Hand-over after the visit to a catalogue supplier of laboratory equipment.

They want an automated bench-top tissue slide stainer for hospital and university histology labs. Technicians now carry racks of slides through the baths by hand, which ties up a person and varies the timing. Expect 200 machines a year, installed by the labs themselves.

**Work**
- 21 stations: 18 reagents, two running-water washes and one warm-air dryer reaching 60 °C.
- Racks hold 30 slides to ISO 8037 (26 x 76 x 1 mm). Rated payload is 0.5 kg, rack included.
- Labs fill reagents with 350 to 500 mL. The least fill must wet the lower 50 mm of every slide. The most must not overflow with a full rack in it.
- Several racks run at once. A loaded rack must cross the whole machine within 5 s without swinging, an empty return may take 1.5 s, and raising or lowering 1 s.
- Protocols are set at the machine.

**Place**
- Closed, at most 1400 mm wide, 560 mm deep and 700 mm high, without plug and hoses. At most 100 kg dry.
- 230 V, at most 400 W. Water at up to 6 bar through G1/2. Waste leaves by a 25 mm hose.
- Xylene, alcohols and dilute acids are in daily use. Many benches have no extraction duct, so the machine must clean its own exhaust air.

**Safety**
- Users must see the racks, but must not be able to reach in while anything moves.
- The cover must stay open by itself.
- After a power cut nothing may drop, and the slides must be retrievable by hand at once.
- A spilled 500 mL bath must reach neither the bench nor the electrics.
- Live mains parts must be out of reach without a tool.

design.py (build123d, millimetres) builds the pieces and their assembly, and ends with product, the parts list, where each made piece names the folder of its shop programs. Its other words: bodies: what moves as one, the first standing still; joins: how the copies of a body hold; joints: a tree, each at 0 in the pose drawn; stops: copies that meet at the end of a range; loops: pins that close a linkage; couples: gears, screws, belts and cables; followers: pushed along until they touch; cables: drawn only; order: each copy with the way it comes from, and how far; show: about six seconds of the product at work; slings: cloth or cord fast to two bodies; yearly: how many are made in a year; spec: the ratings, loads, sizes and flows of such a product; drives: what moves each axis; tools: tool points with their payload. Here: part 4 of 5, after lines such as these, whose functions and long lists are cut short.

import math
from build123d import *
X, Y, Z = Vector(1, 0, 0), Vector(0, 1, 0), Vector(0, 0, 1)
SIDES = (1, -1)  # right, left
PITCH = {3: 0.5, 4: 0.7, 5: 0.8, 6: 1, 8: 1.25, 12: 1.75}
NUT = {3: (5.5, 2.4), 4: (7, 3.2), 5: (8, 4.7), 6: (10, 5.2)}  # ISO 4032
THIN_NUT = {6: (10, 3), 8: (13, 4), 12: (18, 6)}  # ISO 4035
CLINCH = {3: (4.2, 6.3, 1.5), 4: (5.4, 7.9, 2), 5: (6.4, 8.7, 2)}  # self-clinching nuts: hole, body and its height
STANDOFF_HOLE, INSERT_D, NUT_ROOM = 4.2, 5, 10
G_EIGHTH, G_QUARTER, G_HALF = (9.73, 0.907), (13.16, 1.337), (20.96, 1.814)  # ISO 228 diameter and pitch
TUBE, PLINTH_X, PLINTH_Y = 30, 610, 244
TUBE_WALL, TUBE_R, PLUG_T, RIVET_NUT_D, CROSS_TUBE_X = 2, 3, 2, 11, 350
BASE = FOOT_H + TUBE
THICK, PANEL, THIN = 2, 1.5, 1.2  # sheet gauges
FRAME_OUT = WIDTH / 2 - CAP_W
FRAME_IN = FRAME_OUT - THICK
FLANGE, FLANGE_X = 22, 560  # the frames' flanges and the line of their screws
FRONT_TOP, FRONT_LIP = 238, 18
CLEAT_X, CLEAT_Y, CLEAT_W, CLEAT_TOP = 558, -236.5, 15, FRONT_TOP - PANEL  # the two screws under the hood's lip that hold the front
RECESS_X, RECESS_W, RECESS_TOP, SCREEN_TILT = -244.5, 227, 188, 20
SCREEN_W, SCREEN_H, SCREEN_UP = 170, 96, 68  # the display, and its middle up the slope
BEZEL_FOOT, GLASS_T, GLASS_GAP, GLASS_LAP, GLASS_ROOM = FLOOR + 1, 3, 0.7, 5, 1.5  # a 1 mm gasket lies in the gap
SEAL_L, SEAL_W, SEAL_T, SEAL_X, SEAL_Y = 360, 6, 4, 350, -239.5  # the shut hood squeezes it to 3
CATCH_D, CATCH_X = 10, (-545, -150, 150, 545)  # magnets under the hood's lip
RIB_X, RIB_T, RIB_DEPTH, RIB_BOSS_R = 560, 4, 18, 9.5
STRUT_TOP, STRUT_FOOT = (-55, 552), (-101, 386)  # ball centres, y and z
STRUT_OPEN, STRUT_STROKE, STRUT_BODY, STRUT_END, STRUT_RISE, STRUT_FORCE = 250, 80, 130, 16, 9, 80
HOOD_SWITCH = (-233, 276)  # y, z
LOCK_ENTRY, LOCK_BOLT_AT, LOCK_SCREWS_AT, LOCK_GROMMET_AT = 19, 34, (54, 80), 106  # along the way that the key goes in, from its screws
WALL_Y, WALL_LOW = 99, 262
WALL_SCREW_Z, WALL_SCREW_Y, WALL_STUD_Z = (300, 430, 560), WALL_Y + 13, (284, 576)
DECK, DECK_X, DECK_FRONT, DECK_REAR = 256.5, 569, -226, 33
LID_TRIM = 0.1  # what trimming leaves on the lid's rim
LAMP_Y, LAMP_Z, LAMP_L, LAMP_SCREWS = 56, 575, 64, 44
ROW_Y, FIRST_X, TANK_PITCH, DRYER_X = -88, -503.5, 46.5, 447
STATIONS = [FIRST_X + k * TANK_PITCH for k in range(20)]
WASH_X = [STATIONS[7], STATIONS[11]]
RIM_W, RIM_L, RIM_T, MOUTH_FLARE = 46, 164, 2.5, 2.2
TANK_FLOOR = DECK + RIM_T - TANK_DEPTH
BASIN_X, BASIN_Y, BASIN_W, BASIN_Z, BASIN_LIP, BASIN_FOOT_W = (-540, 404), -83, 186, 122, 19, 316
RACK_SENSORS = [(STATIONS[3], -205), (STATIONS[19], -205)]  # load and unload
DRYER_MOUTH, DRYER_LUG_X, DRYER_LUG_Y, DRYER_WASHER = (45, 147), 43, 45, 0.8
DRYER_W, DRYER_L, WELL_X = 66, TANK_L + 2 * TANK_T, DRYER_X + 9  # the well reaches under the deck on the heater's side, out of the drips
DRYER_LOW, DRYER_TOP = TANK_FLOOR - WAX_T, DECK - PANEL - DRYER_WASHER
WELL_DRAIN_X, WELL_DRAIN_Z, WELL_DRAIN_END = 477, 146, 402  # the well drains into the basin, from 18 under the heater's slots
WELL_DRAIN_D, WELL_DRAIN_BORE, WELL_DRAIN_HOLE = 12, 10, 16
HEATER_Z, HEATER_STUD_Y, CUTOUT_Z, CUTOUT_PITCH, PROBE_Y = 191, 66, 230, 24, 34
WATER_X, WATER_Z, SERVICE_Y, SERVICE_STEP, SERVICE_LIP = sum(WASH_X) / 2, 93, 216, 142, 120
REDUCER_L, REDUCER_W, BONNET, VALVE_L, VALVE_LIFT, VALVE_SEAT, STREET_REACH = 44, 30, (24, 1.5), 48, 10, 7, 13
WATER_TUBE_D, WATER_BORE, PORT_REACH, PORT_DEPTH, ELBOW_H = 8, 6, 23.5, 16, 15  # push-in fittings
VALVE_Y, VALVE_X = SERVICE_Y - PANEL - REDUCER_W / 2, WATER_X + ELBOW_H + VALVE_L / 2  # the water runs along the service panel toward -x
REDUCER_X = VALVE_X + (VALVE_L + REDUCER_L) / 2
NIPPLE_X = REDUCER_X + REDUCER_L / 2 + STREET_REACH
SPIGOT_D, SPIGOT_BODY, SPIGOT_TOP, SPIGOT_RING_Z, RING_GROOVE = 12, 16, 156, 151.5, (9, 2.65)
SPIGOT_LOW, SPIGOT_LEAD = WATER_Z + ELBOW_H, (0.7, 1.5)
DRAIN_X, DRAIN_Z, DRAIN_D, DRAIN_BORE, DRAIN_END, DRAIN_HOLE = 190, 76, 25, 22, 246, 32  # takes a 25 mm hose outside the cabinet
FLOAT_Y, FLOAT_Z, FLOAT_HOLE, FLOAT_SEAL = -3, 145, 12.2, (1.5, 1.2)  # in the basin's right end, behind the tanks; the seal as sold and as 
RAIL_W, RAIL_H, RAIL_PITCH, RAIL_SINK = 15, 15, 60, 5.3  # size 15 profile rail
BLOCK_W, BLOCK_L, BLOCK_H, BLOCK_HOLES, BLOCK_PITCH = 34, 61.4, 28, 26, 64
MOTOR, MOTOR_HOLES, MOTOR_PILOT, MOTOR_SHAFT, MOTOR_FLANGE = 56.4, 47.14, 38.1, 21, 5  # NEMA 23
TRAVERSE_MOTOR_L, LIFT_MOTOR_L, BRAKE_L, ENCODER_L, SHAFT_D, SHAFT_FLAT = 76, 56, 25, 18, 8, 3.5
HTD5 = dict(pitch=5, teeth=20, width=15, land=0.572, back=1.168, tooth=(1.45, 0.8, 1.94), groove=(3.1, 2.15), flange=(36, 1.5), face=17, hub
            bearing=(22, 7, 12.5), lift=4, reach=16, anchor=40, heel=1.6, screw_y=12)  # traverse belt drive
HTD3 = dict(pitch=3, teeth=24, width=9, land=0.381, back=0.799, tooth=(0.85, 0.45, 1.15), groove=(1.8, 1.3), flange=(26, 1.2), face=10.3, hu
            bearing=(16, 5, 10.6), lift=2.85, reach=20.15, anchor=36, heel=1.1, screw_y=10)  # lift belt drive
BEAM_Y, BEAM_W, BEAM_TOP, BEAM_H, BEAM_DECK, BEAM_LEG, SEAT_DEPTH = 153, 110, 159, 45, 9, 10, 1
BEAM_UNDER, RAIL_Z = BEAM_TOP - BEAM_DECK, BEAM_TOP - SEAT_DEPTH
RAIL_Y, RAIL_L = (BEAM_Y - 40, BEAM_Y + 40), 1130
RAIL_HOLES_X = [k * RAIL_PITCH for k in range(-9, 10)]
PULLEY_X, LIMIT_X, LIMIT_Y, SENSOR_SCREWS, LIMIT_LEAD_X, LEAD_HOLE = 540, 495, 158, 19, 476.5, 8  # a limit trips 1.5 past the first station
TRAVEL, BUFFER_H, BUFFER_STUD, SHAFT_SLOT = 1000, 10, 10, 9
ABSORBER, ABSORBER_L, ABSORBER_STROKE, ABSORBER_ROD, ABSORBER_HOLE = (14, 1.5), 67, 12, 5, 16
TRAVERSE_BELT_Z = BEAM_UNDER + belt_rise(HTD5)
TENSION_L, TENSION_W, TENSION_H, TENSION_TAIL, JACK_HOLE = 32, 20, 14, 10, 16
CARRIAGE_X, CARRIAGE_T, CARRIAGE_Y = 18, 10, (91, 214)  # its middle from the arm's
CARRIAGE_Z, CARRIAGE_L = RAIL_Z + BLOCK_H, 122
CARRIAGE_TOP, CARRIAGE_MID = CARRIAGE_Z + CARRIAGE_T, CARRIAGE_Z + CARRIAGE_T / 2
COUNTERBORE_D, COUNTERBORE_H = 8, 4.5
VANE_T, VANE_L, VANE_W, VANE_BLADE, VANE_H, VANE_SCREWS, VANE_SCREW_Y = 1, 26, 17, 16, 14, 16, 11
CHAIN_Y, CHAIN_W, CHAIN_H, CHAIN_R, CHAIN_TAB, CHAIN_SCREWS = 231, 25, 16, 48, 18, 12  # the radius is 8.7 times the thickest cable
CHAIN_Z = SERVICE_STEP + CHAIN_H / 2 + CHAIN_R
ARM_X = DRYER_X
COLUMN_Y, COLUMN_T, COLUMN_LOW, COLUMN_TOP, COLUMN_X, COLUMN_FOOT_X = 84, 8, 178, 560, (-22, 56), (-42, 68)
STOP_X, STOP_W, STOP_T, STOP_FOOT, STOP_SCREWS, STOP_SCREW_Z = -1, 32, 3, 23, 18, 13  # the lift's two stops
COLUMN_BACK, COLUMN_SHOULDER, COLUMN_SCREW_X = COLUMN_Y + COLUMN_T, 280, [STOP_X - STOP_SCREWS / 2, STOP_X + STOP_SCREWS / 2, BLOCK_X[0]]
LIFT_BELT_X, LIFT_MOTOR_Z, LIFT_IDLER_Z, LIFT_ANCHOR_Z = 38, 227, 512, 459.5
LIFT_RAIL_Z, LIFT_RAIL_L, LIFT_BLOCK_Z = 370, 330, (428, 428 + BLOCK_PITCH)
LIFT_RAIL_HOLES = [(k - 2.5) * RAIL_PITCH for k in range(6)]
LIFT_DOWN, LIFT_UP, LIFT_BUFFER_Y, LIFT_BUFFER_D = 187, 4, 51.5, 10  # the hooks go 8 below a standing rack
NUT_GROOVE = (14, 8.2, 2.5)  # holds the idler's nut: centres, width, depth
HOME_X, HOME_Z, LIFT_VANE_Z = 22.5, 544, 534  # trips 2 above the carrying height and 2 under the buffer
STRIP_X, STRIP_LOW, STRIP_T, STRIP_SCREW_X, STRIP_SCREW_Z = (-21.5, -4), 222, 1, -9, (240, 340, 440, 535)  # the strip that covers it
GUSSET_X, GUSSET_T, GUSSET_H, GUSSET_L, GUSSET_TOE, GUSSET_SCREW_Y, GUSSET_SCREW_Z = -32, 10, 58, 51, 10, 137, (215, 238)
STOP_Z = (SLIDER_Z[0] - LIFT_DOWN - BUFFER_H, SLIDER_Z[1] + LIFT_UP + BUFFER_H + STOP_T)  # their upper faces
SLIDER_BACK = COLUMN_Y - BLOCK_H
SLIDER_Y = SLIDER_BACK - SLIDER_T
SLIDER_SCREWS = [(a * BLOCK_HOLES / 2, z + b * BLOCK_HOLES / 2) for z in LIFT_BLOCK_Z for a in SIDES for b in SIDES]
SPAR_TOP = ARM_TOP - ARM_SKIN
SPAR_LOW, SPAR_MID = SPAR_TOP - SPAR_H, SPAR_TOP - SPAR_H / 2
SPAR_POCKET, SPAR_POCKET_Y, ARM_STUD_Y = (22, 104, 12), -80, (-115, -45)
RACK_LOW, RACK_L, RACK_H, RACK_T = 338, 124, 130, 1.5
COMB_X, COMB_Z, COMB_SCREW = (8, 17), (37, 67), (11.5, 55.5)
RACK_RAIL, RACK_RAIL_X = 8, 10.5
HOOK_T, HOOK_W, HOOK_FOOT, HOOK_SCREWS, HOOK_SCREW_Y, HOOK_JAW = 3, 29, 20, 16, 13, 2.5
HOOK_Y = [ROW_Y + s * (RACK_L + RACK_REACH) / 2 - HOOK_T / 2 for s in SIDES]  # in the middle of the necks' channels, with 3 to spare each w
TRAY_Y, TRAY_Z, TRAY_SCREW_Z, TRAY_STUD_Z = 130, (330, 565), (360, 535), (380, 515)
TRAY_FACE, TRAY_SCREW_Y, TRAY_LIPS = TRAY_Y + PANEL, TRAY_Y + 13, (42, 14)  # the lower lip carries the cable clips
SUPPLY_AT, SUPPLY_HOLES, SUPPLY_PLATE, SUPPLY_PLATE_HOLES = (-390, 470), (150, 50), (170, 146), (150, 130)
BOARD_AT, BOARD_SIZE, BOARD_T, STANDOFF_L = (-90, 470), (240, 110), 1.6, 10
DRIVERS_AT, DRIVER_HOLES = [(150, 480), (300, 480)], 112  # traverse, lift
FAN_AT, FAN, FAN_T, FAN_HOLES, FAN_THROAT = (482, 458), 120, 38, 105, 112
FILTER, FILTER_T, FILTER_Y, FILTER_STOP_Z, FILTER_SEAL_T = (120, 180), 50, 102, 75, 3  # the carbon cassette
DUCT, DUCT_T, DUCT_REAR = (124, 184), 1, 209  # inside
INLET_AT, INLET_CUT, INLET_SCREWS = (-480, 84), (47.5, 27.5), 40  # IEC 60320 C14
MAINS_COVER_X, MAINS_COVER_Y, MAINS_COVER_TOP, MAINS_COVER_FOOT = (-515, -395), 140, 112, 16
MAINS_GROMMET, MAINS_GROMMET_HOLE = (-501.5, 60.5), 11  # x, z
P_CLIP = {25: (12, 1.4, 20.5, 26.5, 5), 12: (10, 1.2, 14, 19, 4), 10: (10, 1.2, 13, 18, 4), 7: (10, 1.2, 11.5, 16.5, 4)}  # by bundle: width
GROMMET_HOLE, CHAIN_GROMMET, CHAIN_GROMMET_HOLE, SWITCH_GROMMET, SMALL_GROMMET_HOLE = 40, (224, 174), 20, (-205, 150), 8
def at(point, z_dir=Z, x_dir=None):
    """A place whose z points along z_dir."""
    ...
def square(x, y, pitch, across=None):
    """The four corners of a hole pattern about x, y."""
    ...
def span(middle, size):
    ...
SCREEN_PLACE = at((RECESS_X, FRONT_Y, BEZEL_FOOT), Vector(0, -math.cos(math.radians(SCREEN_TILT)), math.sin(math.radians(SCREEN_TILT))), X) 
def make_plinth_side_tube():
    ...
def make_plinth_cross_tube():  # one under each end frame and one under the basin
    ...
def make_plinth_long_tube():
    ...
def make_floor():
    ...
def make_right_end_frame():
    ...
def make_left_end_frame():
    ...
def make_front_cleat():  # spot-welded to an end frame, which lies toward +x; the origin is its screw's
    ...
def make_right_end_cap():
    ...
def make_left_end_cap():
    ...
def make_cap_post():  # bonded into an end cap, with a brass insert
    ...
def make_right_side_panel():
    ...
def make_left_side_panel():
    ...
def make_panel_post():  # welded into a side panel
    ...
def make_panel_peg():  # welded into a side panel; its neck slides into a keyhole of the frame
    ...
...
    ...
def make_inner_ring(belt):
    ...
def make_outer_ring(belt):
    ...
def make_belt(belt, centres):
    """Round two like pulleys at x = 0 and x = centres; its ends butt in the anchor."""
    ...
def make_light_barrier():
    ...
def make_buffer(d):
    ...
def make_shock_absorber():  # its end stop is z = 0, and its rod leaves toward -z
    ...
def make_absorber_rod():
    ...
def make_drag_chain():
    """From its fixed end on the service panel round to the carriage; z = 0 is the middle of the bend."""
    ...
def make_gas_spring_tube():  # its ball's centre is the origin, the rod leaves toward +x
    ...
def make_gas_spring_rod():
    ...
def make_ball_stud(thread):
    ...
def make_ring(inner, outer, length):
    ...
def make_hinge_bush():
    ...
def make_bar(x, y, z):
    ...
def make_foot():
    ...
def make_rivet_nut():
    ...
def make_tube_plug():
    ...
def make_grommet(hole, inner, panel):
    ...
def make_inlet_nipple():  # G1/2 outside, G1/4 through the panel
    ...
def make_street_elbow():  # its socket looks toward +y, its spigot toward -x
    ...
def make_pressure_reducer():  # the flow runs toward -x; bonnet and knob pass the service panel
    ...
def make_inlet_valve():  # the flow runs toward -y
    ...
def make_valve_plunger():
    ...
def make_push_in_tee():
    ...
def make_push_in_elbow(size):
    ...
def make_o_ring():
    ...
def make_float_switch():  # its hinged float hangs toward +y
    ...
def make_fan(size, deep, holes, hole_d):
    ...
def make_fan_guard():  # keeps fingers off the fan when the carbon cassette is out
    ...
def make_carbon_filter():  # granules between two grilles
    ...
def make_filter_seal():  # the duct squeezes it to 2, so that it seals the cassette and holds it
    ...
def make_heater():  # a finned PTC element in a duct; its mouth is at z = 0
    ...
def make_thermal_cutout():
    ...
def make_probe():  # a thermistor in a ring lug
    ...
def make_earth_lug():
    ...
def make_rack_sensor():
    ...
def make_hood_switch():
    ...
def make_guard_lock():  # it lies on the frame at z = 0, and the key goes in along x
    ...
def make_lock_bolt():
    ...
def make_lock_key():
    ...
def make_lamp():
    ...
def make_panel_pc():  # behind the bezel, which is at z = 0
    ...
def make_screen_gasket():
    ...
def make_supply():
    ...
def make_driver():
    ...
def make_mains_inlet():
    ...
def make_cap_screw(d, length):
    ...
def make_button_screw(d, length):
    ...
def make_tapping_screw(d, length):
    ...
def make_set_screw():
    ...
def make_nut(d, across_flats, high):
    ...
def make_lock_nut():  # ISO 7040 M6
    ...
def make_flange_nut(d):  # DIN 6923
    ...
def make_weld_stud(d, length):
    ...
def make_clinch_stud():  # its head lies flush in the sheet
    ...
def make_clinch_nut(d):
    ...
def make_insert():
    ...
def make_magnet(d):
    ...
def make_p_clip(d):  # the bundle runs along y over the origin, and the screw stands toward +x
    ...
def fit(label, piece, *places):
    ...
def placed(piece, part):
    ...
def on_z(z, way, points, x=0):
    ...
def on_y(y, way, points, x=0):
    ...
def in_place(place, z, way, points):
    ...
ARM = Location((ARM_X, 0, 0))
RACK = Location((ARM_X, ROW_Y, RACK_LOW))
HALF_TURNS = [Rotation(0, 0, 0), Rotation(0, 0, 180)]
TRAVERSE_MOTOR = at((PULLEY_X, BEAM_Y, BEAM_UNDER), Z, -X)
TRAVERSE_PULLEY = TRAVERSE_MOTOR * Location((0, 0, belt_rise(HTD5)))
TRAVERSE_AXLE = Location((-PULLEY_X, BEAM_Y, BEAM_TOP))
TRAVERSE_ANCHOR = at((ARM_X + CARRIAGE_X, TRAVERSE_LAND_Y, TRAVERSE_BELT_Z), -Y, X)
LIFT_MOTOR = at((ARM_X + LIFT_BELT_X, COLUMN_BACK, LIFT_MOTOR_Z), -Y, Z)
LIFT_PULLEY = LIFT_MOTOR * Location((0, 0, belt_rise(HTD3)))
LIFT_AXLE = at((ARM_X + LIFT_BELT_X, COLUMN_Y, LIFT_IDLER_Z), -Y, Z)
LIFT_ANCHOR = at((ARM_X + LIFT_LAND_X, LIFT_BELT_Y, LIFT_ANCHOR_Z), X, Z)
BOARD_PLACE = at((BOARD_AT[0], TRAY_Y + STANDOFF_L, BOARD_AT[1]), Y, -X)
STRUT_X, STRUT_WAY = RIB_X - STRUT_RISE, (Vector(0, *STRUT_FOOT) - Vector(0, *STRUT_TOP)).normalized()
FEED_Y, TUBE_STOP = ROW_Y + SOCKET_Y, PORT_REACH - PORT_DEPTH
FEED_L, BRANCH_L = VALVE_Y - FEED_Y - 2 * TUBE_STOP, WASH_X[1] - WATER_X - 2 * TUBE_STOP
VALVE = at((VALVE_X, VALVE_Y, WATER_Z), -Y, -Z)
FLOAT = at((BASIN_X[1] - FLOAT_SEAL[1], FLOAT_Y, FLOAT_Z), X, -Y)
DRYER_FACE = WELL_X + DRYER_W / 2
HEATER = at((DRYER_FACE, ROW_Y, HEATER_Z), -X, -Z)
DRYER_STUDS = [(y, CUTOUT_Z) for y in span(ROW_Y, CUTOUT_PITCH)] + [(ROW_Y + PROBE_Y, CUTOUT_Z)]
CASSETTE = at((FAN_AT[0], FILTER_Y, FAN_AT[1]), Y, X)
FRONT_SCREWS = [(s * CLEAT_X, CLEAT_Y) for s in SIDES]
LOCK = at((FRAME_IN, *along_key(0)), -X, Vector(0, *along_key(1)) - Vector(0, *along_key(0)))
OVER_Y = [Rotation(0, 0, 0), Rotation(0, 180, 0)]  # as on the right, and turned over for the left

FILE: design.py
for axis, belt, pulley, axle, anchor, number, long in (("traverse", HTD5, TRAVERSE_PULLEY, TRAVERSE_AXLE, TRAVERSE_ANCHOR, 608, 40), ("lift", HTD3, LIFT_PULLEY, LIFT_AXLE, LIFT_ANCHOR, 688, 25)):
    wide = belt["bearing"][1]
    fit(f"{axis} set screws", "Set screw", *[pulley * at(way * (r + 4) + Z * hub_middle(belt), way) for way, r in ((X, SHAFT_FLAT), (Y, SHAFT_D / 2))])
    for ring in ("inner", "outer"):
        fit(f"{axis} {ring} rings", f"Bearing {number} {ring} ring", *[axle * Location((0, 0, belt["lift"] + k * wide)) for k in range(2)])
    fit(f"{axis} idler washer", "Washer M5", axle * Location((0, 0, belt["lift"] + 2 * wide)))
    fit(f"{axis} idler screw", f"Button screw M5x{long}", axle * Location((0, 0, belt["lift"] + 2 * wide + 1)))
    fit(f"{axis} belt screws", "Cap screw M3x10", *in_place(anchor, belt["heel"] + THICK, Z, cap_screws(belt)))

# Lift, arm and rack
fit("column screws", "Cap screw M5x20", *on_y(COLUMN_Y - STOP_T, -Y, [(x, CARRIAGE_MID) for x in COLUMN_SCREW_X[:2]], ARM_X))  # these hold the lower stop too
fit("column screws", "Cap screw M5x16", *on_y(COLUMN_Y, -Y, [(COLUMN_SCREW_X[2], CARRIAGE_MID)], ARM_X))
fit("stop screws", "Cap screw M5x10", *on_y(COLUMN_Y - STOP_T, -Y, UPPER_STOP_SCREWS, ARM_X))
fit("gusset screws", "Cap screw M4x16", *on_y(COLUMN_Y, -Y, [(GUSSET_X, z) for z in GUSSET_SCREW_Z], ARM_X))
fit("gusset foot screw", "Cap screw M5x16", *on_z(CARRIAGE_TOP + GUSSET_TOE, Z, [(GUSSET_X, GUSSET_SCREW_Y)], ARM_X))
fit("lift rail screws", "Cap screw M4x16", *on_y(COLUMN_Y - RAIL_H + RAIL_SINK, -Y, [(0, LIFT_RAIL_Z + z) for z in LIFT_RAIL_HOLES], ARM_X))
fit("lift motor screws", "Cap screw M5x12", *on_y(COLUMN_BACK + MOTOR_FLANGE, Y, LIFT_MOTOR_SCREWS, ARM_X))
fit("home switch", "Light barrier", at((ARM_X + HOME_X, COLUMN_Y, HOME_Z), -Y, Z))
fit("home screws", "Cap screw M3x10", *on_y(COLUMN_Y - 4, -Y, HOME_SCREWS, ARM_X))
fit("strip screws", "Button screw M3x6", *on_y(COLUMN_BACK + STRIP_T, Y, STRIP_SCREWS, ARM_X))
fit("lower buffer", "Lift buffer", at((ARM_X + STOP_X, LIFT_BUFFER_Y, STOP_Z[0]), Z))
fit("upper buffer", "Lift buffer", at((ARM_X + STOP_X, LIFT_BUFFER_Y, STOP_Z[1] - STOP_T), -Z))
fit("lift blocks", "Rail block", *[at((ARM_X, COLUMN_Y, z), -Y, Z) for z in LIFT_BLOCK_Z])
fit("slider screws", "Cap screw M4x8", *on_y(SLIDER_Y + COUNTERBORE_H, -Y, SLIDER_SCREWS, ARM_X))
fit("slider screws", "Cap screw M4x12", *on_y(SLIDER_Y + COUNTERBORE_H, -Y, LIFT_ANCHOR_SCREWS, ARM_X))
fit("lift vane screws", "Button screw M3x6", *on_y(SLIDER_BACK + VANE_T, Y, LIFT_VANE_SCREWS, ARM_X))
fit("arm screws", "Cap screw M5x16", *on_y(SLIDER_BACK, Y, SPAR_END_SCREWS, ARM_X))
fit("arm studs", "Weld stud M4x16", *on_z(SPAR_TOP, -Z, [(0, y) for y in ARM_STUD_Y], ARM_X))
fit("arm nuts", "Flange nut", *on_z(SPAR_LOW + SPAR_POCKET[2], -Z, [(0, y) for y in ARM_STUD_Y], ARM_X))
fit("hook screws", "Button screw M4x10", *on_z(SPAR_LOW - HOOK_T, -Z, HOOK_FEET, ARM_X))
for turn in HALF_TURNS:
    fit("rack screws", "Comb screw", *[RACK * turn * p for p in on_y(-RACK_L / 2, -Y, [(s * COMB_SCREW[0], COMB_SCREW[1]) for s in SIDES])])
    fit("rack screws", "Rack rail screw", *[RACK * turn * p for p in on_y(-RACK_L / 2, -Y, [(s * RACK_RAIL_X, RACK_RAIL / 2) for s in SIDES])])

if __name__ == "__main__":
    side_tube, long_tube, cross_tube, cheek, rib, cleat = make_plinth_side_tube(), make_plinth_long_tube(), make_plinth_cross_tube(), make_bezel_cheek(), make_hood_rib(), make_front_cleat()
    wall_angle, tray_angle, absorber_plate = make_wall_angle(), make_tray_angle(), make_absorber_plate()
    spigot, lift_stop, vane, hook = make_wash_spigot(), make_lift_stop(), make_vane(), make_hook()
    rack_end, comb, rack_rail, rail, encoder = make_rack_end(), make_rack_comb(), make_rack_rail(), make_rail(RAIL_L, RAIL_HOLES_X), make_encoder()

    strut_tube, strut_rod, seal, elbow, o_ring = make_gas_spring_tube(), make_gas_spring_rod(), make_bar(SEAL_L, SEAL_W, SEAL_T), make_push_in_elbow(G_EIGHTH), make_o_ring()
    branch_tube, sensor, driver = make_ring(WATER_BORE, WATER_TUBE_D, BRANCH_L), make_rack_sensor(), make_driver()
    assembly = Compound(children=[
        *[Location((s * (PLINTH_X - TUBE / 2), 0, BASE - TUBE / 2), (0, 0, 90)) * side_tube for s in SIDES],  # Plinth side tube
        *[Location((0, s * (PLINTH_Y - TUBE / 2), BASE - TUBE / 2)) * long_tube for s in SIDES],  # Plinth long tube
        *[Location((x, 0, BASE - TUBE / 2), (0, 0, 90)) * cross_tube for x in (FLANGE_X, -FLANGE_X, CROSS_TUBE_X)],  # Plinth cross tube
        Location() * make_floor(),  # Floor-1
        Location() * make_right_end_frame(),  # Right end frame-1
        Location() * make_left_end_frame(),  # Left end frame-1
        *[Location((x, y, CLEAT_TOP)) * turn * cleat for (x, y), turn in zip(FRONT_SCREWS, HALF_TURNS)],  # Front cleat
        Location() * make_right_end_cap(),  # Right end cap-1
        Location() * make_left_end_cap(),  # Left end cap-1
        *placed("Cap post", make_cap_post()),  # Cap post
        Location() * make_right_side_panel(),  # Right side panel-1
        Location() * make_left_side_panel(),  # Left side panel-1
        *placed("Panel post", make_panel_post()),  # Panel post
        *placed("Panel peg", make_panel_peg()),  # Panel peg
        Location() * make_top_cover(),  # Top cover-1
        Location() * make_rear_panel(),  # Rear panel-1
        Location() * make_service_panel(),  # Service panel-1
        Location() * make_mains_cover(),  # Mains cover-1
        Location() * make_front_panel(),  # Front panel-1
        Location() * make_finger_cup(),  # Finger cup-1
        Location() * make_screen_bezel(),  # Screen bezel-1
        *[Location((x, 0, 0)) * cheek for x in span(RECESS_X, RECESS_W + PANEL)],  # Bezel cheek
        Location() * make_left_fascia(),  # Left fascia-1
        Location() * make_right_fascia(),  # Right fascia-1
        Location() * make_hood(),  # Hood-1
        Location() * make_window(),  # Window-1
        *[Location((s * (RIB_X + RIB_T / 2), 0, 0)) * rib for s in SIDES],  # Hood rib
        *placed("Hinge block", make_hinge_block()),  # Hinge block
        Location() * make_chamber_wall(),  # Chamber wall-1
        *[Location((s * FRAME_IN, WALL_Y + THIN, sum(WALL_STUD_Z) / 2)) * turn * wall_angle for s, turn in zip(SIDES, OVER_Y)],  # Wall angle
        *[Location((s * FRAME_IN, TRAY_FACE, sum(TRAY_STUD_Z) / 2)) * turn * tray_angle for s, turn in zip(SIDES, OVER_Y)],  # Tray angle
        at((FAN_AT[0], DUCT_REAR, FAN_AT[1]), -Y, X) * make_fume_duct(),  # Fume duct-1
        Location() * make_electronics_tray(),  # Electronics tray-1
        at((SUPPLY_AT[0], TRAY_FACE, SUPPLY_AT[1]), Y, X) * make_supply_plate(),  # Supply plate-1
        BOARD_PLACE * make_control_board(),  # Control board-1
        Location() * make_basin(),  # Basin-1
        Location((BASIN_X[0], BASIN_Y, 0)) * make_basin_end(),  # Basin end-1
        Location((BASIN_X[1], BASIN_Y, 0), (0, 0, 180)) * make_right_basin_end(),  # Right basin end-1
        *[Location((x, FEED_Y, SPIGOT_LOW)) * spigot for x in WASH_X],  # Wash spigot
        Location((DRAIN_X, ROW_Y, DRAIN_Z)) * make_drain_stub(),  # Drain stub-1
        at((DRAIN_X, ROW_Y, DRAIN_Z), Y, -X) * make_drain_pipe(),  # Drain pipe-1
        Location() * make_deck(),  # Deck-1
        Location((DRYER_X, ROW_Y, DECK)) * make_dryer_kerb(),  # Dryer kerb-1
        Location() * make_long_deck_cover(),  # Long deck cover-1
        Location() * make_short_deck_cover(),  # Short deck cover-1
        *placed("Reagent tank", make_reagent_tank()),  # Reagent tank
        *placed("Wash tank", make_wash_tank()),  # Wash tank
        Location((STATIONS[1], ROW_Y, DECK + RIM_T + LID_TRIM)) * make_tank_lid(),  # Tank lid-1
        Location((WELL_X, ROW_Y, 0), (0, 0, 180)) * make_dryer_wall(),  # Dryer wall-1
        Location((WELL_X, ROW_Y, 0)) * make_heater_wall(),  # Heater wall-1
        Location((WELL_X, ROW_Y, DRYER_LOW)) * make_dryer_floor(),  # Dryer floor-1
        at((WELL_DRAIN_X, ROW_Y, WELL_DRAIN_Z), Z, Y) * make_dryer_stub(),  # Dryer stub-1
        at((WELL_DRAIN_X, ROW_Y, WELL_DRAIN_Z), -X, -Y) * make_dryer_pipe(),  # Dryer pipe-1
        Location((DRYER_X, ROW_Y, TANK_FLOOR)) * make_wax_tray(),  # Wax tray-1
        Location() * make_rail_beam(),  # Rail beam-1
        *[Location((s * FRAME_OUT, BEAM_Y, 0)) * turn * absorber_plate for s, turn in zip(SIDES, HALF_TURNS)],  # Absorber plate
        Location((-PULLEY_X, BEAM_Y, BEAM_UNDER)) * make_tension_block(),  # Tension block-1
        TRAVERSE_AXLE * make_traverse_idler_sleeve(),  # Traverse idler sleeve-1
        TRAVERSE_ANCHOR * make_traverse_belt_anchor(),  # Traverse belt anchor-1
        TRAVERSE_ANCHOR * Location((0, 0, HTD5["heel"])) * make_traverse_belt_cap(),  # Traverse belt cap-1
        ARM * make_carriage_plate(),  # Carriage plate-1
        ARM * at((CARRIAGE_X, LIMIT_Y - VANE_T / 2, CARRIAGE_Z), -Z, -X) * vane,  # Vane-1
        ARM * at((HOME_X - VANE_T / 2, SLIDER_BACK, LIFT_VANE_Z), Y, Z) * vane,  # Vane-2
        ARM * make_chain_bracket(),  # Chain bracket-1
        ARM * make_column(),  # Column-1
        ARM * make_lead_strip(),  # Lead strip-1
        *[ARM * Location((STOP_X, COLUMN_Y, z)) * lift_stop for z in STOP_Z],  # Lift stop
        ARM * Location((GUSSET_X, COLUMN_BACK, CARRIAGE_TOP)) * make_gusset(),  # Gusset-1
        LIFT_AXLE * make_lift_idler_sleeve(),  # Lift idler sleeve-1
        LIFT_ANCHOR * make_lift_belt_anchor(),  # Lift belt anchor-1
        LIFT_ANCHOR * Location((0, 0, HTD3["heel"])) * make_lift_belt_cap(),  # Lift belt cap-1
        ARM * make_slider(),  # Slider-1
        ARM * make_arm_beam(),  # Arm beam-1
        ARM * make_arm_cover(),  # Arm cover-1
        *[Location((ARM_X, y, SPAR_LOW)) * hook for y in HOOK_Y],  # Hook
        *[RACK * turn * Location((0, -RACK_L / 2, 0)) * rack_end for turn in HALF_TURNS],  # Rack end
        *[RACK * turn * comb for turn in HALF_TURNS],  # Rack comb
        *[RACK * Location((s * RACK_RAIL_X, 0, RACK_RAIL / 2)) * rack_rail for s in SIDES],  # Rack rail
        *[Location((0, y, RAIL_Z)) * rail for y in RAIL_Y],  # Traverse rail
        at((ARM_X, COLUMN_Y, LIFT_RAIL_Z), -Y, Z) * make_rail(LIFT_RAIL_L, LIFT_RAIL_HOLES),  # Lift rail-1
        *placed("Rail block", make_rail_block()),  # Rail block
        TRAVERSE_MOTOR * make_motor(TRAVERSE_MOTOR_L),  # Traverse motor-1
        TRAVERSE_MOTOR * make_motor_rotor(TRAVERSE_MOTOR_L, 0),  # Traverse rotor-1
        TRAVERSE_MOTOR * Location((0, 0, -TRAVERSE_MOTOR_L)) * encoder,  # Traverse encoder-1
        TRAVERSE_PULLEY * make_pulley(HTD5),  # Traverse pulley-1
        Location((-PULLEY_X, BEAM_Y, TRAVERSE_BELT_Z)) * make_idler(HTD5),  # Traverse idler-1
        Location((-PULLEY_X, BEAM_Y, TRAVERSE_BELT_Z)) * make_belt(HTD5, 2 * PULLEY_X),  # Traverse belt-1
        LIFT_MOTOR * make_motor(LIFT_MOTOR_L),  # Lift motor-1
        LIFT_MOTOR * make_motor_rotor(LIFT_MOTOR_L, BRAKE_L),  # Lift rotor-1
        LIFT_MOTOR * Location((0, 0, -LIFT_MOTOR_L)) * make_brake(),  # Lift brake-1
        LIFT_MOTOR * Location((0, 0, -LIFT_MOTOR_L - BRAKE_L)) * encoder,  # Lift encoder-1
        LIFT_PULLEY * make_pulley(HTD3),  # Lift pulley-1
        LIFT_PULLEY * Location((LIFT_IDLER_Z - LIFT_MOTOR_Z, 0, 0)) * make_idler(HTD3),  # Lift idler-1
        LIFT_PULLEY * make_belt(HTD3, LIFT_IDLER_Z - LIFT_MOTOR_Z),  # Lift belt-1
        *placed("Bearing 608 inner ring", make_inner_ring(HTD5)),  # Bearing 608 inner ring
        *placed("Bearing 608 outer ring", make_outer_ring(HTD5)),  # Bearing 608 outer ring
        *placed("Bearing 688 inner ring", make_inner_ring(HTD3)),  # Bearing 688 inner ring
        *placed("Bearing 688 outer ring", make_outer_ring(HTD3)),  # Bearing 688 outer ring
        *placed("Light barrier", make_light_barrier()),  # Light barrier
        *placed("Shock absorber", make_shock_absorber()),  # Shock absorber
        *placed("Absorber rod", make_absorber_rod()),  # Absorber rod
        *placed("Absorber nut", make_nut(ABSORBER[0], 17, 5)),  # Absorber nut
        *placed("Lift buffer", make_buffer(LIFT_BUFFER_D)),  # Lift buffer
        Location((0, CHAIN_Y, CHAIN_Z)) * make_drag_chain(),  # Drag chain-1
        *[at((s * STRUT_X, *STRUT_TOP), -s * X, STRUT_WAY) * strut_tube for s in SIDES],  # Gas spring tube
        *[at((s * STRUT_X, *STRUT_TOP), -s * X, STRUT_WAY) * strut_rod for s in SIDES],  # Gas spring rod
        *placed("Short ball stud", make_ball_stud(8)),  # Short ball stud
        *placed("Long ball stud", make_ball_stud(20)),  # Long ball stud
        *placed("Strut spacer", make_ring(6.4, 14, FRAME_IN - RIB_X)),  # Strut spacer
        *placed("Hinge bush", make_hinge_bush()),  # Hinge bush
        *[Location((s * SEAL_X, SEAL_Y, FRONT_TOP)) * seal for s in SIDES],  # Hood seal
        at((RIB_X + RIB_T, *HOOD_SWITCH), -X) * make_magnet(6),  # Magnet-1
        *placed("Catch magnet", make_magnet(CATCH_D)),  # Catch magnet
        Location() * make_window_tape(),  # Window tape-1
        at((FRAME_OUT, *HOOD_SWITCH), X) * make_hood_switch(),  # Hood switch-1
        LOCK * make_guard_lock(),  # Guard lock-1
        LOCK * make_lock_bolt(),  # Lock bolt-1
        LOCK * make_lock_key(),  # Lock key-1
        *placed("Foot", make_foot()),  # Foot
        *placed("Rivet nut", make_rivet_nut()),  # Rivet nut
        *placed("Tube plug", make_tube_plug()),  # Tube plug
        *placed("Harness grommet", make_grommet(GROMMET_HOLE, 32, THICK)),  # Harness grommet
        *placed("Chain grommet", make_grommet(CHAIN_GROMMET_HOLE, 15, THICK)),  # Chain grommet
        *placed("Switch grommet", make_grommet(SMALL_GROMMET_HOLE, 5, THICK)),  # Switch grommet
        *placed("Lamp grommet", make_grommet(SMALL_GROMMET_HOLE, 5, THIN)),  # Lamp grommet
        at((MAINS_GROMMET[0], MAINS_COVER_Y, MAINS_GROMMET[1]), Y) * make_grommet(MAINS_GROMMET_HOLE, 8, THIN),  # Mains grommet-1
        at((DRAIN_X, SERVICE_Y, DRAIN_Z), -Y) * make_grommet(DRAIN_HOLE, DRAIN_D, PANEL),  # Drain grommet-1
        at((BASIN_X[1], ROW_Y, WELL_DRAIN_Z), X) * make_grommet(WELL_DRAIN_HOLE, WELL_DRAIN_D, THIN),  # Dryer grommet-1
        *placed("Cable clip 25", make_p_clip(25)),  # Cable clip 25
        *placed("Cable clip 12", make_p_clip(12)),  # Cable clip 12
        *placed("Cable clip 10", make_p_clip(10)),  # Cable clip 10
        *placed("Cable clip 7", make_p_clip(7)),  # Cable clip 7
        at((NIPPLE_X, SERVICE_Y, WATER_Z), Y) * make_inlet_nipple(),  # Inlet nipple-1
        Location((NIPPLE_X, VALVE_Y, WATER_Z)) * make_street_elbow(),  # Street elbow-1
        Location((REDUCER_X, VALVE_Y, WATER_Z)) * make_pressure_reducer(),  # Pressure reducer-1
        at((REDUCER_X, SERVICE_Y, WATER_Z), Y, X) * make_nut(BONNET[0], 30, 5),  # Reducer nut-1
        VALVE * make_inlet_valve(),  # Inlet valve-1
        VALVE * make_valve_plunger(),  # Valve plunger-1
        at((WATER_X, VALVE_Y, WATER_Z), X, -Y) * make_push_in_elbow(G_QUARTER),  # Valve elbow-1
        at((WATER_X, FEED_Y + TUBE_STOP, WATER_Z), Y) * make_ring(WATER_BORE, WATER_TUBE_D, FEED_L),  # Feed tube-1
        Location((WATER_X, FEED_Y, WATER_Z)) * make_push_in_tee(),  # Push-in tee-1
        *[at((WATER_X - s * TUBE_STOP, FEED_Y, WATER_Z), -s * X) * branch_tube for s in SIDES],  # Branch tube
        *[Location((x, FEED_Y, WATER_Z)) * turn * elbow for x, turn in zip(WASH_X, HALF_TURNS)],  # Push-in elbow
        *[Location((x, FEED_Y, SPIGOT_RING_Z)) * o_ring for x in WASH_X],  # O-ring
        FLOAT * make_float_switch(),  # Float switch-1
        FLOAT * make_ring(12, 18, FLOAT_SEAL[0]),  # Float seal-1
        HEATER * make_heater(),  # Dryer heater-1
        HEATER * Location((0, 0, -54)) * make_fan(40, 20, 32, 3.4),  # Dryer blower-1
        at((DRYER_FACE, ROW_Y, CUTOUT_Z), X, Y) * make_thermal_cutout(),  # Thermal cut-out-1
        at((DRYER_FACE, *DRYER_STUDS[-1]), X, Z) * make_probe(),  # Dryer probe-1
        *placed("Dryer washer", make_ring(4.3, 9, DRYER_WASHER)),  # Dryer washer
        *[Location((x, y, DECK)) * sensor for x, y in RACK_SENSORS],  # Rack sensor
        at((FAN_AT[0], DUCT_REAR, FAN_AT[1]), Y, X) * make_fan(FAN, FAN_T, FAN_HOLES, 4.3),  # Exhaust fan-1
        at((FAN_AT[0], DUCT_REAR - DUCT_T, FAN_AT[1]), -Y, X) * make_fan_guard(),  # Fan guard-1
        CASSETTE * make_carbon_filter(),  # Carbon filter-1
        CASSETTE * Location((0, 0, 4)) * make_filter_seal(),  # Filter seal-1
        *placed("Lamp", make_lamp()),  # Lamp
        SCREEN_PLACE * make_panel_pc(),  # Panel PC-1
        SCREEN_PLACE * Location((0, 0, -GLASS_T - GLASS_GAP)) * make_bar(SCREEN_W + 2 * GLASS_LAP, SCREEN_H + 2 * GLASS_LAP, GLASS_T),  # Touch screen-1
        SCREEN_PLACE * Location((0, 0, -GLASS_GAP)) * make_screen_gasket(),  # Screen gasket-1
        at((SUPPLY_AT[0], TRAY_FACE + PANEL, SUPPLY_AT[1]), Y, X) * make_supply(),  # Power supply-1
        *[at((x, TRAY_FACE, z), Y, -X) * driver for x, z in DRIVERS_AT],  # Motor driver
        at((INLET_AT[0], SERVICE_Y, INLET_AT[1]), Y, -X) * make_mains_inlet(),  # Mains inlet-1
        *placed("Earth lug", make_earth_lug()),  # Earth lug
        *placed("Standoff", make_ring(3, STANDOFF_HOLE, STANDOFF_L)),  # Standoff
        *placed("Insert", make_insert()),  # Insert
        *placed("Clinch nut M3", make_clinch_nut(3)),  # Clinch nut M3
        *placed("Clinch nut M4", make_clinch_nut(4)),  # Clinch nut M4
        *placed("Clinch nut M5", make_clinch_nut(5)),  # Clinch nut M5
        *placed("Clinch stud", make_clinch_stud()),  # Clinch stud
        *placed("Weld stud M3x8", make_weld_stud(3, 8)),  # Weld stud M3x8
        *placed("Weld stud M4x10", make_weld_stud(4, 10)),  # Weld stud M4x10
        *placed("Weld stud M4x16", make_weld_stud(4, 16)),  # Weld stud M4x16
        *placed("Weld pin 3x6", make_weld_stud(3, 6)),  # Weld pin 3x6
        *placed("Weld pin 4x10", make_weld_stud(4, 10)),  # Weld pin 4x10
        *placed("Flange nut", make_flange_nut(4)),  # Flange nut
        *placed("Flange nut M3", make_flange_nut(3)),  # Flange nut M3
        *placed("Lock nut M6", make_lock_nut()),  # Lock nut M6
        at((ARM_X + LIFT_BELT_X, COLUMN_BACK - NUT_GROOVE[2], LIFT_IDLER_Z), Y, Z) * make_nut(5, *NUT[5]),  # Nut M5-1
        *placed("Thin nut M6", make_nut(6, *THIN_NUT[6])),  # Thin nut M6
        at((FRAME_IN, *HOOD_SWITCH), -X) * make_nut(8, *THIN_NUT[8]),  # Thin nut M8-1
        at((BASIN_X[1] + THIN, FLOAT_Y, FLOAT_Z), X) * make_nut(12, *THIN_NUT[12]),  # Thin nut M12-1
        *placed("Washer M5", make_ring(5.3, 10, 1)),  # Washer M5
        *placed("Set screw", make_set_screw()),  # Set screw
        *placed("Cap screw M3x10", make_cap_screw(3, 10)),  # Cap screw M3x10
        *placed("Cap screw M4x8", make_cap_screw(4, 8)),  # Cap screw M4x8
        *placed("Cap screw M4x10", make_cap_screw(4, 10)),  # Cap screw M4x10
        *placed("Cap screw M4x12", make_cap_screw(4, 12)),  # Cap screw M4x12
        *placed("Cap screw M4x16", make_cap_screw(4, 16)),  # Cap screw M4x16
        *placed("Cap screw M5x10", make_cap_screw(5, 10)),  # Cap screw M5x10
        *placed("Cap screw M5x12", make_cap_screw(5, 12)),  # Cap screw M5x12
        *placed("Cap screw M5x16", make_cap_screw(5, 16)),  # Cap screw M5x16
        *placed("Cap screw M5x20", make_cap_screw(5, 20)),  # Cap screw M5x20
        at((-FRAME_OUT, BEAM_Y, BEAM_UNDER - TENSION_H / 2), -X) * make_cap_screw(5, 20),  # Jack screw-1
        *placed("Button screw M3x6", make_button_screw(3, 6)),  # Button screw M3x6
        *placed("Button screw M3x8", make_button_screw(3, 8)),  # Button screw M3x8
        *placed("Button screw M4x6", make_button_screw(4, 6)),  # Button screw M4x6
        *placed("Button screw M4x8", make_button_screw(4, 8)),  # Button screw M4x8
        *placed("Button screw M4x10", make_button_screw(4, 10)),  # Button screw M4x10
        *placed("Button screw M4x12", make_button_screw(4, 12)),  # Button screw M4x12
        *placed("Button screw M5x8", make_button_screw(5, 8)),  # Button screw M5x8
        *placed("Button screw M5x25", make_button_screw(5, 25)),  # Button screw M5x25
        *placed("Button screw M5x40", make_button_screw(5, 40)),  # Button screw M5x40
        *placed("Fan screw", make_tapping_screw(5.5, 9.5)),  # Fan screw
        *placed("Comb screw", make_tapping_screw(2.9, 9.5)),  # Comb screw
        *placed("Rack rail screw", make_tapping_screw(2.2, 9.5)),  # Rack rail screw
    ])


# ---- The product
WHITE, GREY, BEIGE, BLACK, ORANGE = "#ecebe8 paint", "#a9aaa9 paint", "#c9c0b2 paint", "#1c1c1c paint", "#c4501e paint"
STEEL, STAINLESS, SHEET_ALU, ALU = "steel DC01", "stainless steel 304", "aluminium 5052-H32", "aluminium 6061-T6"
A2 = {"material": STAINLESS, "finish": "stainless steel"}  # screws stand in solvent vapour and spray, the rack's in the baths


def thread(male, size, start, end):
    d, pitch = size if isinstance(size, tuple) else (size, PITCH[size])
    return {"male": male, "d": d, "pitch": pitch, "from": list(start), "to": list(end)}


def tapped(size, points, z, depth):
    return [thread(False, size, (x, y, z), (x, y, z + depth)) for x, y in points]


def stud(size, start, end):
    return [thread(True, size, (0, 0, start), (0, 0, end))]

def made(material, finish, *names, **more):
    return {name: {"folder": name.lower().replace(" ", "_"), "material": material, "finish": finish, **more} for name in names}


def bought(name, material, finish, grams, threads=None, **more):
    return {"bought": name, "material": material, "finish": finish, "grams": grams, **({"threads": threads} if threads else {}), **more}


def pulley_threads(belt):
    middle = Z * hub_middle(belt)
    return [thread(False, 4, middle + way * belt["hub"][0] / 2, middle + way * SHAFT_FLAT) for way in (X, Y)]


TRAVERSE_UNIT = "closed-loop stepper motor NEMA 23 x 76, 1.9 N m, 4.2 A, with 1000-line encoder"
LIFT_UNIT = "closed-loop stepper motor NEMA 23 x 56, 1.2 N m, 3 A, with 24 V power-off brake and 1000-line encoder"
STRUT_UNIT = f"gas spring 6/15, stroke {STRUT_STROKE}, length {STRUT_OPEN}, {STRUT_FORCE} N, damped on extension, with ball joints M6"
VALVE_UNIT, HEATER_UNIT = "solenoid valve 2/2, normally closed, G1/4, 24 V 5 W, EPDM seals", "PTC fan heater 24 V 100 W, self-limiting, with thermal fuse and 40 mm fan 24 V 2 W"
REDUCER_UNIT = "water pressure reducer G1/4 for panel mounting, 0.1 to 3 bar, with non-return valve"  # all pipe threads are made up with sealant
ABSORBER_UNIT = f"hydraulic shock absorber M14 x 1.5, stroke {ABSORBER_STROKE}, 20 J, self-compensating, with return spring, end stop and lock nut"
LOCK_UNIT = "guard locking switch, solenoid 24 V 3 W, power to lock, 500 N, with positively opened lock contact"
PC_UNIT = "panel PC with 8 inch touch screen, 24 V 10 W, RS-485"
FILTER_UNIT = f"activated carbon filter cassette {FILTER[0]} x {FILTER[1]} x {FILTER_T}, with foam edge seal"

pieces = {
    **made("mild steel S235", BLACK, "Plinth side tube", "Plinth long tube", "Plinth cross tube"),
    **made(STEEL, BLACK, "Floor"),
    **made(STEEL, WHITE, "Right end frame", "Left end frame", "Front cleat", "Top cover", "Left fascia", "Right fascia"),
    **made(STEEL, GREY, "Right side panel", "Left side panel", "Rear panel", "Service panel", "Front panel", "Screen bezel", "Bezel cheek"),
    **made("mild steel S235", GREY, "Panel post", "Panel peg"),
    **made("ABS", "#ecebe8 plastic", "Right end cap", "Left end cap", "Cap post"),
    **made("ABS", "#6f706e plastic", "Finger cup"),
    **made(SHEET_ALU, GREY, "Hood", "Hood rib"),
    **made("acrylic", "clear", "Window"),
    **made("stainless steel 303", "stainless steel", "Traverse idler sleeve", "Lift idler sleeve"),
    **made(STAINLESS, BEIGE, "Chamber wall", "Fume duct"),
    **made("galvanised steel DX51D", "zinc steel", "Electronics tray", "Supply plate", "Mains cover", "Wall angle", "Tray angle"),
    **made("FR4", "green plastic", "Control board"),
    **made(STAINLESS, "stainless steel", "Basin", "Basin end", "Wash spigot", "Drain stub", "Drain pipe", "Dryer wall", "Heater wall", "Dryer floor", "Wax tray",
           "Lift stop", "Vane", "Chain bracket", "Traverse belt cap", "Lift belt cap", "Right basin end", "Dryer stub", "Dryer pipe", "Lead strip"),
    **made(STAINLESS, WHITE, "Deck", "Long deck cover", "Short deck cover", "Dryer kerb"),
    **made("PBT-GF30", "#f1efe8 plastic", "Reagent tank"),  # bears xylene, alcohol and dilute acid
    **made("PP", "#f1efe8 plastic", "Wash tank", "Tank lid"),
    **made("aluminium 6063-T6", "aluminium", "Rail beam"),
    **made(ALU, "aluminium", "Hinge block", "Tension block", "Traverse belt anchor", "Lift belt anchor", "Carriage plate", "Column", "Gusset", "Slider", "Arm beam", "Absorber plate"),
    **made(STAINLESS, ORANGE, "Arm cover", "Hook", "Rack end"),
    **made("acetal (POM)", "black plastic", "Rack comb", "Rack rail"),
    "Traverse rail": bought(f"profile rail size 15 x {RAIL_L}, M4 at {RAIL_PITCH}", "hardened steel", "steel", 1640),
    "Lift rail": bought(f"profile rail size 15 x {LIFT_RAIL_L}, M4 at {RAIL_PITCH}", "hardened steel", "steel", 480),
    "Rail block": bought("recirculating ball block for profile rail size 15, with wipers", "hardened steel", "steel", 180, tapped(4, square(0, 0, BLOCK_HOLES), BLOCK_H, -5)),
    "Traverse motor": bought(TRAVERSE_UNIT, "steel", "black paint", 780),
    "Traverse rotor": bought(TRAVERSE_UNIT, "steel", "steel", 270),
    "Traverse encoder": bought(TRAVERSE_UNIT, "PA6", "black plastic", 40),
    "Lift motor": bought(LIFT_UNIT, "steel", "black paint", 530),
    "Lift rotor": bought(LIFT_UNIT, "steel", "steel", 190),
    "Lift brake": bought(LIFT_UNIT, "steel", "zinc steel", 240),
    "Lift encoder": bought(LIFT_UNIT, "PA6", "black plastic", 40),
    "Traverse pulley": bought("timing pulley HTD 5M, 20 teeth, for a 15 mm belt, bore 8", "aluminium", "aluminium", 41, pulley_threads(HTD5)),
    "Lift pulley": bought("timing pulley HTD 3M, 24 teeth, for a 9 mm belt, bore 8", "aluminium", "aluminium", 14, pulley_threads(HTD3)),
    "Traverse idler": bought("toothed idler pulley HTD 5M, 20 teeth, bore 22", "aluminium", "aluminium", 20),
    "Lift idler": bought("toothed idler pulley HTD 3M, 24 teeth, bore 16", "aluminium", "aluminium", 6),
    "Traverse belt": bought("timing belt HTD 5M, 15 wide, open length 2260", "rubber", "black rubber", 125),
    "Lift belt": bought("timing belt HTD 3M, 9 wide, open length 642", "rubber", "black rubber", 15),
    **{f"Bearing {number} {ring} ring": {"bought": f"BEARING {number}"} for number in (608, 688) for ring in ("inner", "outer")},
    "Light barrier": bought("slot photoelectric sensor 5 mm, 24 V, NPN", "PBT", "black plastic", 4),
    "Shock absorber": bought(ABSORBER_UNIT, "steel", "blackened steel", 56, stud(ABSORBER, 0, ABSORBER_L)),
    "Absorber rod": bought(ABSORBER_UNIT, "stainless steel", "chrome", 7),
    "Absorber nut": bought(ABSORBER_UNIT, "steel", "blackened steel", 4, tapped(ABSORBER, [(0, 0)], 0, 5)),
    "Lift buffer": bought("rubber stop buffer 10 x 10, stud M4 x 10", "rubber", "black rubber", 2, stud(4, 0, -BUFFER_STUD)),
    "Drag chain": bought(f"cable drag chain 13 x 22, bend radius {CHAIN_R}, with end brackets", "PA6", "black plastic", 125, flexible=True),
    "Gas spring tube": bought(STRUT_UNIT, "steel", "black paint", 53),
    "Gas spring rod": bought(STRUT_UNIT, "steel", "chrome", 27),
    "Short ball stud": bought(STRUT_UNIT, "stainless steel", "stainless steel", 6, stud(6, 0, -8)),
    "Long ball stud": bought(STRUT_UNIT, "stainless steel", "stainless steel", 8, stud(6, 0, -20)),
    "Strut spacer": bought("round spacer M6 x 11, bore 6.4, outside 14", "aluminium", "aluminium", 3.6),
    "Hinge bush": bought("flanged plain bush 8 x 10 x 5, self-lubricating polymer", "acetal (POM)", "grey plastic", 0.4),
    "Hood seal": bought("self-adhesive soft foam seal strip 6 x 4", "foam", "black rubber", 1),
    "Catch magnet": {"bought": f"MAGNET {CATCH_D}x3"},
    "Window tape": bought("double-sided acrylic foam tape, 1 mm, solvent resistant", "foam", "black rubber", 28),
    "Magnet": {"bought": "MAGNET 6x3"},
    "Hood switch": bought("reed switch M8, normally open, 24 V 0.5 A", "PA6", "black plastic", 6, stud(8, 0, -7.5)),
    "Guard lock": bought(LOCK_UNIT, "PA6", "black plastic", 130, tapped(4, [(x, 0) for x in LOCK_SCREWS_AT], 0, 9)),
    "Lock bolt": bought(LOCK_UNIT, "stainless steel", "stainless steel", 1.2),
    "Lock key": bought("straight key for a guard locking switch, stainless steel", "stainless steel", "stainless steel", 11),
    "Foot": bought("rubber foot 30 x 20 with stud M8 x 20", "rubber", "black rubber", 29, stud(8, 0, 20)),
    "Rivet nut": bought("blind rivet nut M8, flat head", "steel", "zinc steel", 6.7, tapped(8, [(0, 0)], 8.5, 8)),
    "Tube plug": bought("ribbed plug for square tube 30 x 30 x 2", "LDPE", "black plastic", 4),
    "Harness grommet": bought("open grommet 40 x 32 for 2 mm sheet", "rubber", "black rubber", 5),
    "Chain grommet": bought("open grommet 20 x 15 for 2 mm sheet", "rubber", "black rubber", 2),
    "Switch grommet": bought("open grommet 8 x 5 for 2 mm sheet", "rubber", "black rubber", 0.4),
    "Lamp grommet": bought("open grommet 8 x 5 for 1.2 mm sheet", "rubber", "#c9c0b2 plastic", 0.4),
    "Mains grommet": bought("open grommet 11 x 8 for 1.2 mm sheet", "rubber", "black rubber", 0.5),
    "Drain grommet": bought("open grommet 32 x 25 for 1.5 mm sheet", "rubber", "black rubber", 3),
    "Dryer grommet": bought("open grommet 16 x 12 for 1.2 mm sheet, FKM", "rubber FKM", "black rubber", 1.2),
    **{f"Cable clip {d}": bought(f"nylon P-clip {d} mm, {wide} wide, M{screw}, black", "PA6", "black plastic", grams) for (d, (wide, *_, screw)), grams in zip(P_CLIP.items(), (2.26, 0.93, 0.85, 0.64))},
    "Inlet nipple": bought("reducing nipple G1/2 to G1/4", "brass", "brass", 60, stud(G_QUARTER, 0, -11)),
    "Street elbow": bought("street elbow G1/4, socket and spigot", "brass", "brass", 70, [thread(True, G_QUARTER, -X * STREET_REACH, -X * (STREET_REACH + 9)), thread(False, G_QUARTER, Y * REDUCER_W / 2, Y * (REDUCER_W / 2 - 11))]),
    "Pressure reducer": bought(REDUCER_UNIT, "brass", "brass", 260, [thread(True, BONNET, Y * REDUCER_W / 2, Y * (REDUCER_W / 2 + 12)), *[thread(False, G_QUARTER, s * X * REDUCER_L / 2, s * X * (REDUCER_L / 2 - 11)) for s in SIDES]]),
    "Reducer nut": bought("panel nut M24 x 1.5", "brass", "brass", 14, tapped(BONNET, [(0, 0)], 0, 5)),
    "Inlet valve": bought(VALVE_UNIT, "PA6", "black plastic", 150, [thread(True, G_QUARTER, Y * VALVE_L / 2, Y * (VALVE_L / 2 + 9)), thread(False, G_QUARTER, -Y * VALVE_L / 2, Y * (9 - VALVE_L / 2))]),
    "Valve plunger": bought(VALVE_UNIT, "stainless steel", "stainless steel", 15),
    "Valve elbow": bought("push-in swivel elbow G1/4 for 8 mm tube", "brass", "grey plastic", 24, stud(G_QUARTER, ELBOW_H, ELBOW_H + 6)),
    "Push-in tee": bought("push-in tee for 8 mm tube", "acetal (POM)", "grey plastic", 14),
    "Push-in elbow": bought("push-in swivel elbow G1/8 for 8 mm tube", "brass", "grey plastic", 18, stud(G_EIGHTH, ELBOW_H, ELBOW_H + 6)),
    "Feed tube": bought(f"water tube 8 x 6, cut to {FEED_L:.0f}", "LDPE", "blue plastic", 6.5, flexible=True),
    "Branch tube": bought(f"water tube 8 x 6, cut to {BRANCH_L:.0f}", "LDPE", "blue plastic", 2, flexible=True),
    "O-ring": {"bought": "ORING 9x2", "material": "rubber FKM"},
    "Float switch": bought("side-mounted float switch M12, 24 V 0.5 A", "PP", "white plastic", 14, stud(12, 0, 14)),
    "Float seal": bought("flat sealing washer 12 x 18 x 1.5", "rubber FKM", "black rubber", 0.4),
    "Dryer heater": bought(HEATER_UNIT, "aluminium", "aluminium", 130),
    "Dryer blower": bought(HEATER_UNIT, "PBT", "black plastic", 26),
    "Thermal cut-out": bought("thermal cut-out, bimetal disc, 90 C, opens when hot, 10 A, reset by hand", "bakelite", "black plastic", 8),
    "Dryer probe": bought("NTC thermistor 10k in a ring lug", "copper", "tin", 3),
    "Dryer washer": {"bought": "NYLON M4"},
    "Rack sensor": bought("diffuse photoelectric sensor, 24 V, NPN, 50 mm, IP67", "PBT", "black plastic", 15),
    "Exhaust fan": bought("brushless axial fan 120 x 38, 24 V 6 W", "PBT", "black plastic", 250),
    "Fan guard": bought("wire finger guard for a 120 mm fan, gaps 6 mm, stainless steel", "stainless steel", "stainless steel", 31),
    "Carbon filter": bought(FILTER_UNIT, "carbon", "black plastic", 520),
    "Filter seal": bought(FILTER_UNIT, "foam", "black rubber", 2),
    "Lamp": bought("LED light bar 24 V 2 W, warm white, in an aluminium housing", "aluminium", "white paint", 24, tapped(3, [(x, 0) for x in span(0, LAMP_SCREWS)], 0, 8)),
    "Panel PC": bought(PC_UNIT, "aluminium", "black paint", 480),
    "Touch screen": bought(PC_UNIT, "glass", "#62b4ff plastic", 140),
    "Screen gasket": bought(PC_UNIT, "foam", "black rubber", 1),
    "Power supply": bought("enclosed power supply 24 V 350 W, 14.6 A, 215 x 115 x 30, with terminal cover", "aluminium", "aluminium", 760, tapped(4, square(0, 0, *SUPPLY_HOLES), 0, 5)),
    "Motor driver": bought("closed-loop stepper driver, 24 V, 6 A peak, step and direction, with separate logic supply", "aluminium", "black paint", 280),
    "Mains inlet": bought("IEC appliance inlet with switch and fuse, C14, 10 A, screwed, fuse T 4 A", "PA6", "black plastic", 30),
    "Earth lug": bought("ring cable lug M4, 2.5 mm2", "copper", "tin", 2),
    "Standoff": {"bought": "STANDOFF M3x10"},
    "Insert": {"bought": "INSERT M4x8"},
    **{f"Clinch nut M{d}": {"bought": f"CLINCH M{d}"} for d in CLINCH},
    "Clinch stud": {"bought": "STUD M4x10"},
    **{f"Weld stud M{d}x{long}": bought(f"weld stud M{d} x {long}, ISO 13918 PT, stainless steel A2", "stainless steel", "stainless steel", grams, stud(d, 1, long)) for d, long, grams in ((3, 8, 0.5), (4, 10, 0.9), (4, 16, 1.4))},
    **{f"Weld pin {d}x{long}": bought(f"plain weld pin {d} x {long}, ISO 13918 UT, stainless steel A2", "stainless steel", "stainless steel", grams) for d, long, grams in ((3, 6, 0.4), (4, 10, 1))},
    "Flange nut": bought("serrated flange nut M4, stainless steel A2", "stainless steel", "stainless steel", 1.46, tapped(4, [(0, 0)], 0, 4.6)),
    "Flange nut M3": bought("serrated flange nut M3, stainless steel A2", "stainless steel", "stainless steel", 0.73, tapped(3, [(0, 0)], 0, 3.6)),
    "Nut M5": {"bought": "ISO4032 M5"},
    "Lock nut M6": {"bought": "ISO7040 M6"},
    **{f"Thin nut M{d}": {"bought": f"ISO4035 M{d}", **A2} for d in THIN_NUT},
    "Washer M5": {"bought": "ISO7089 M5"},
    "Set screw": {"bought": "ISO4026 M4x4"},
    "Jack screw": {"bought": "ISO4762 M5x20"},
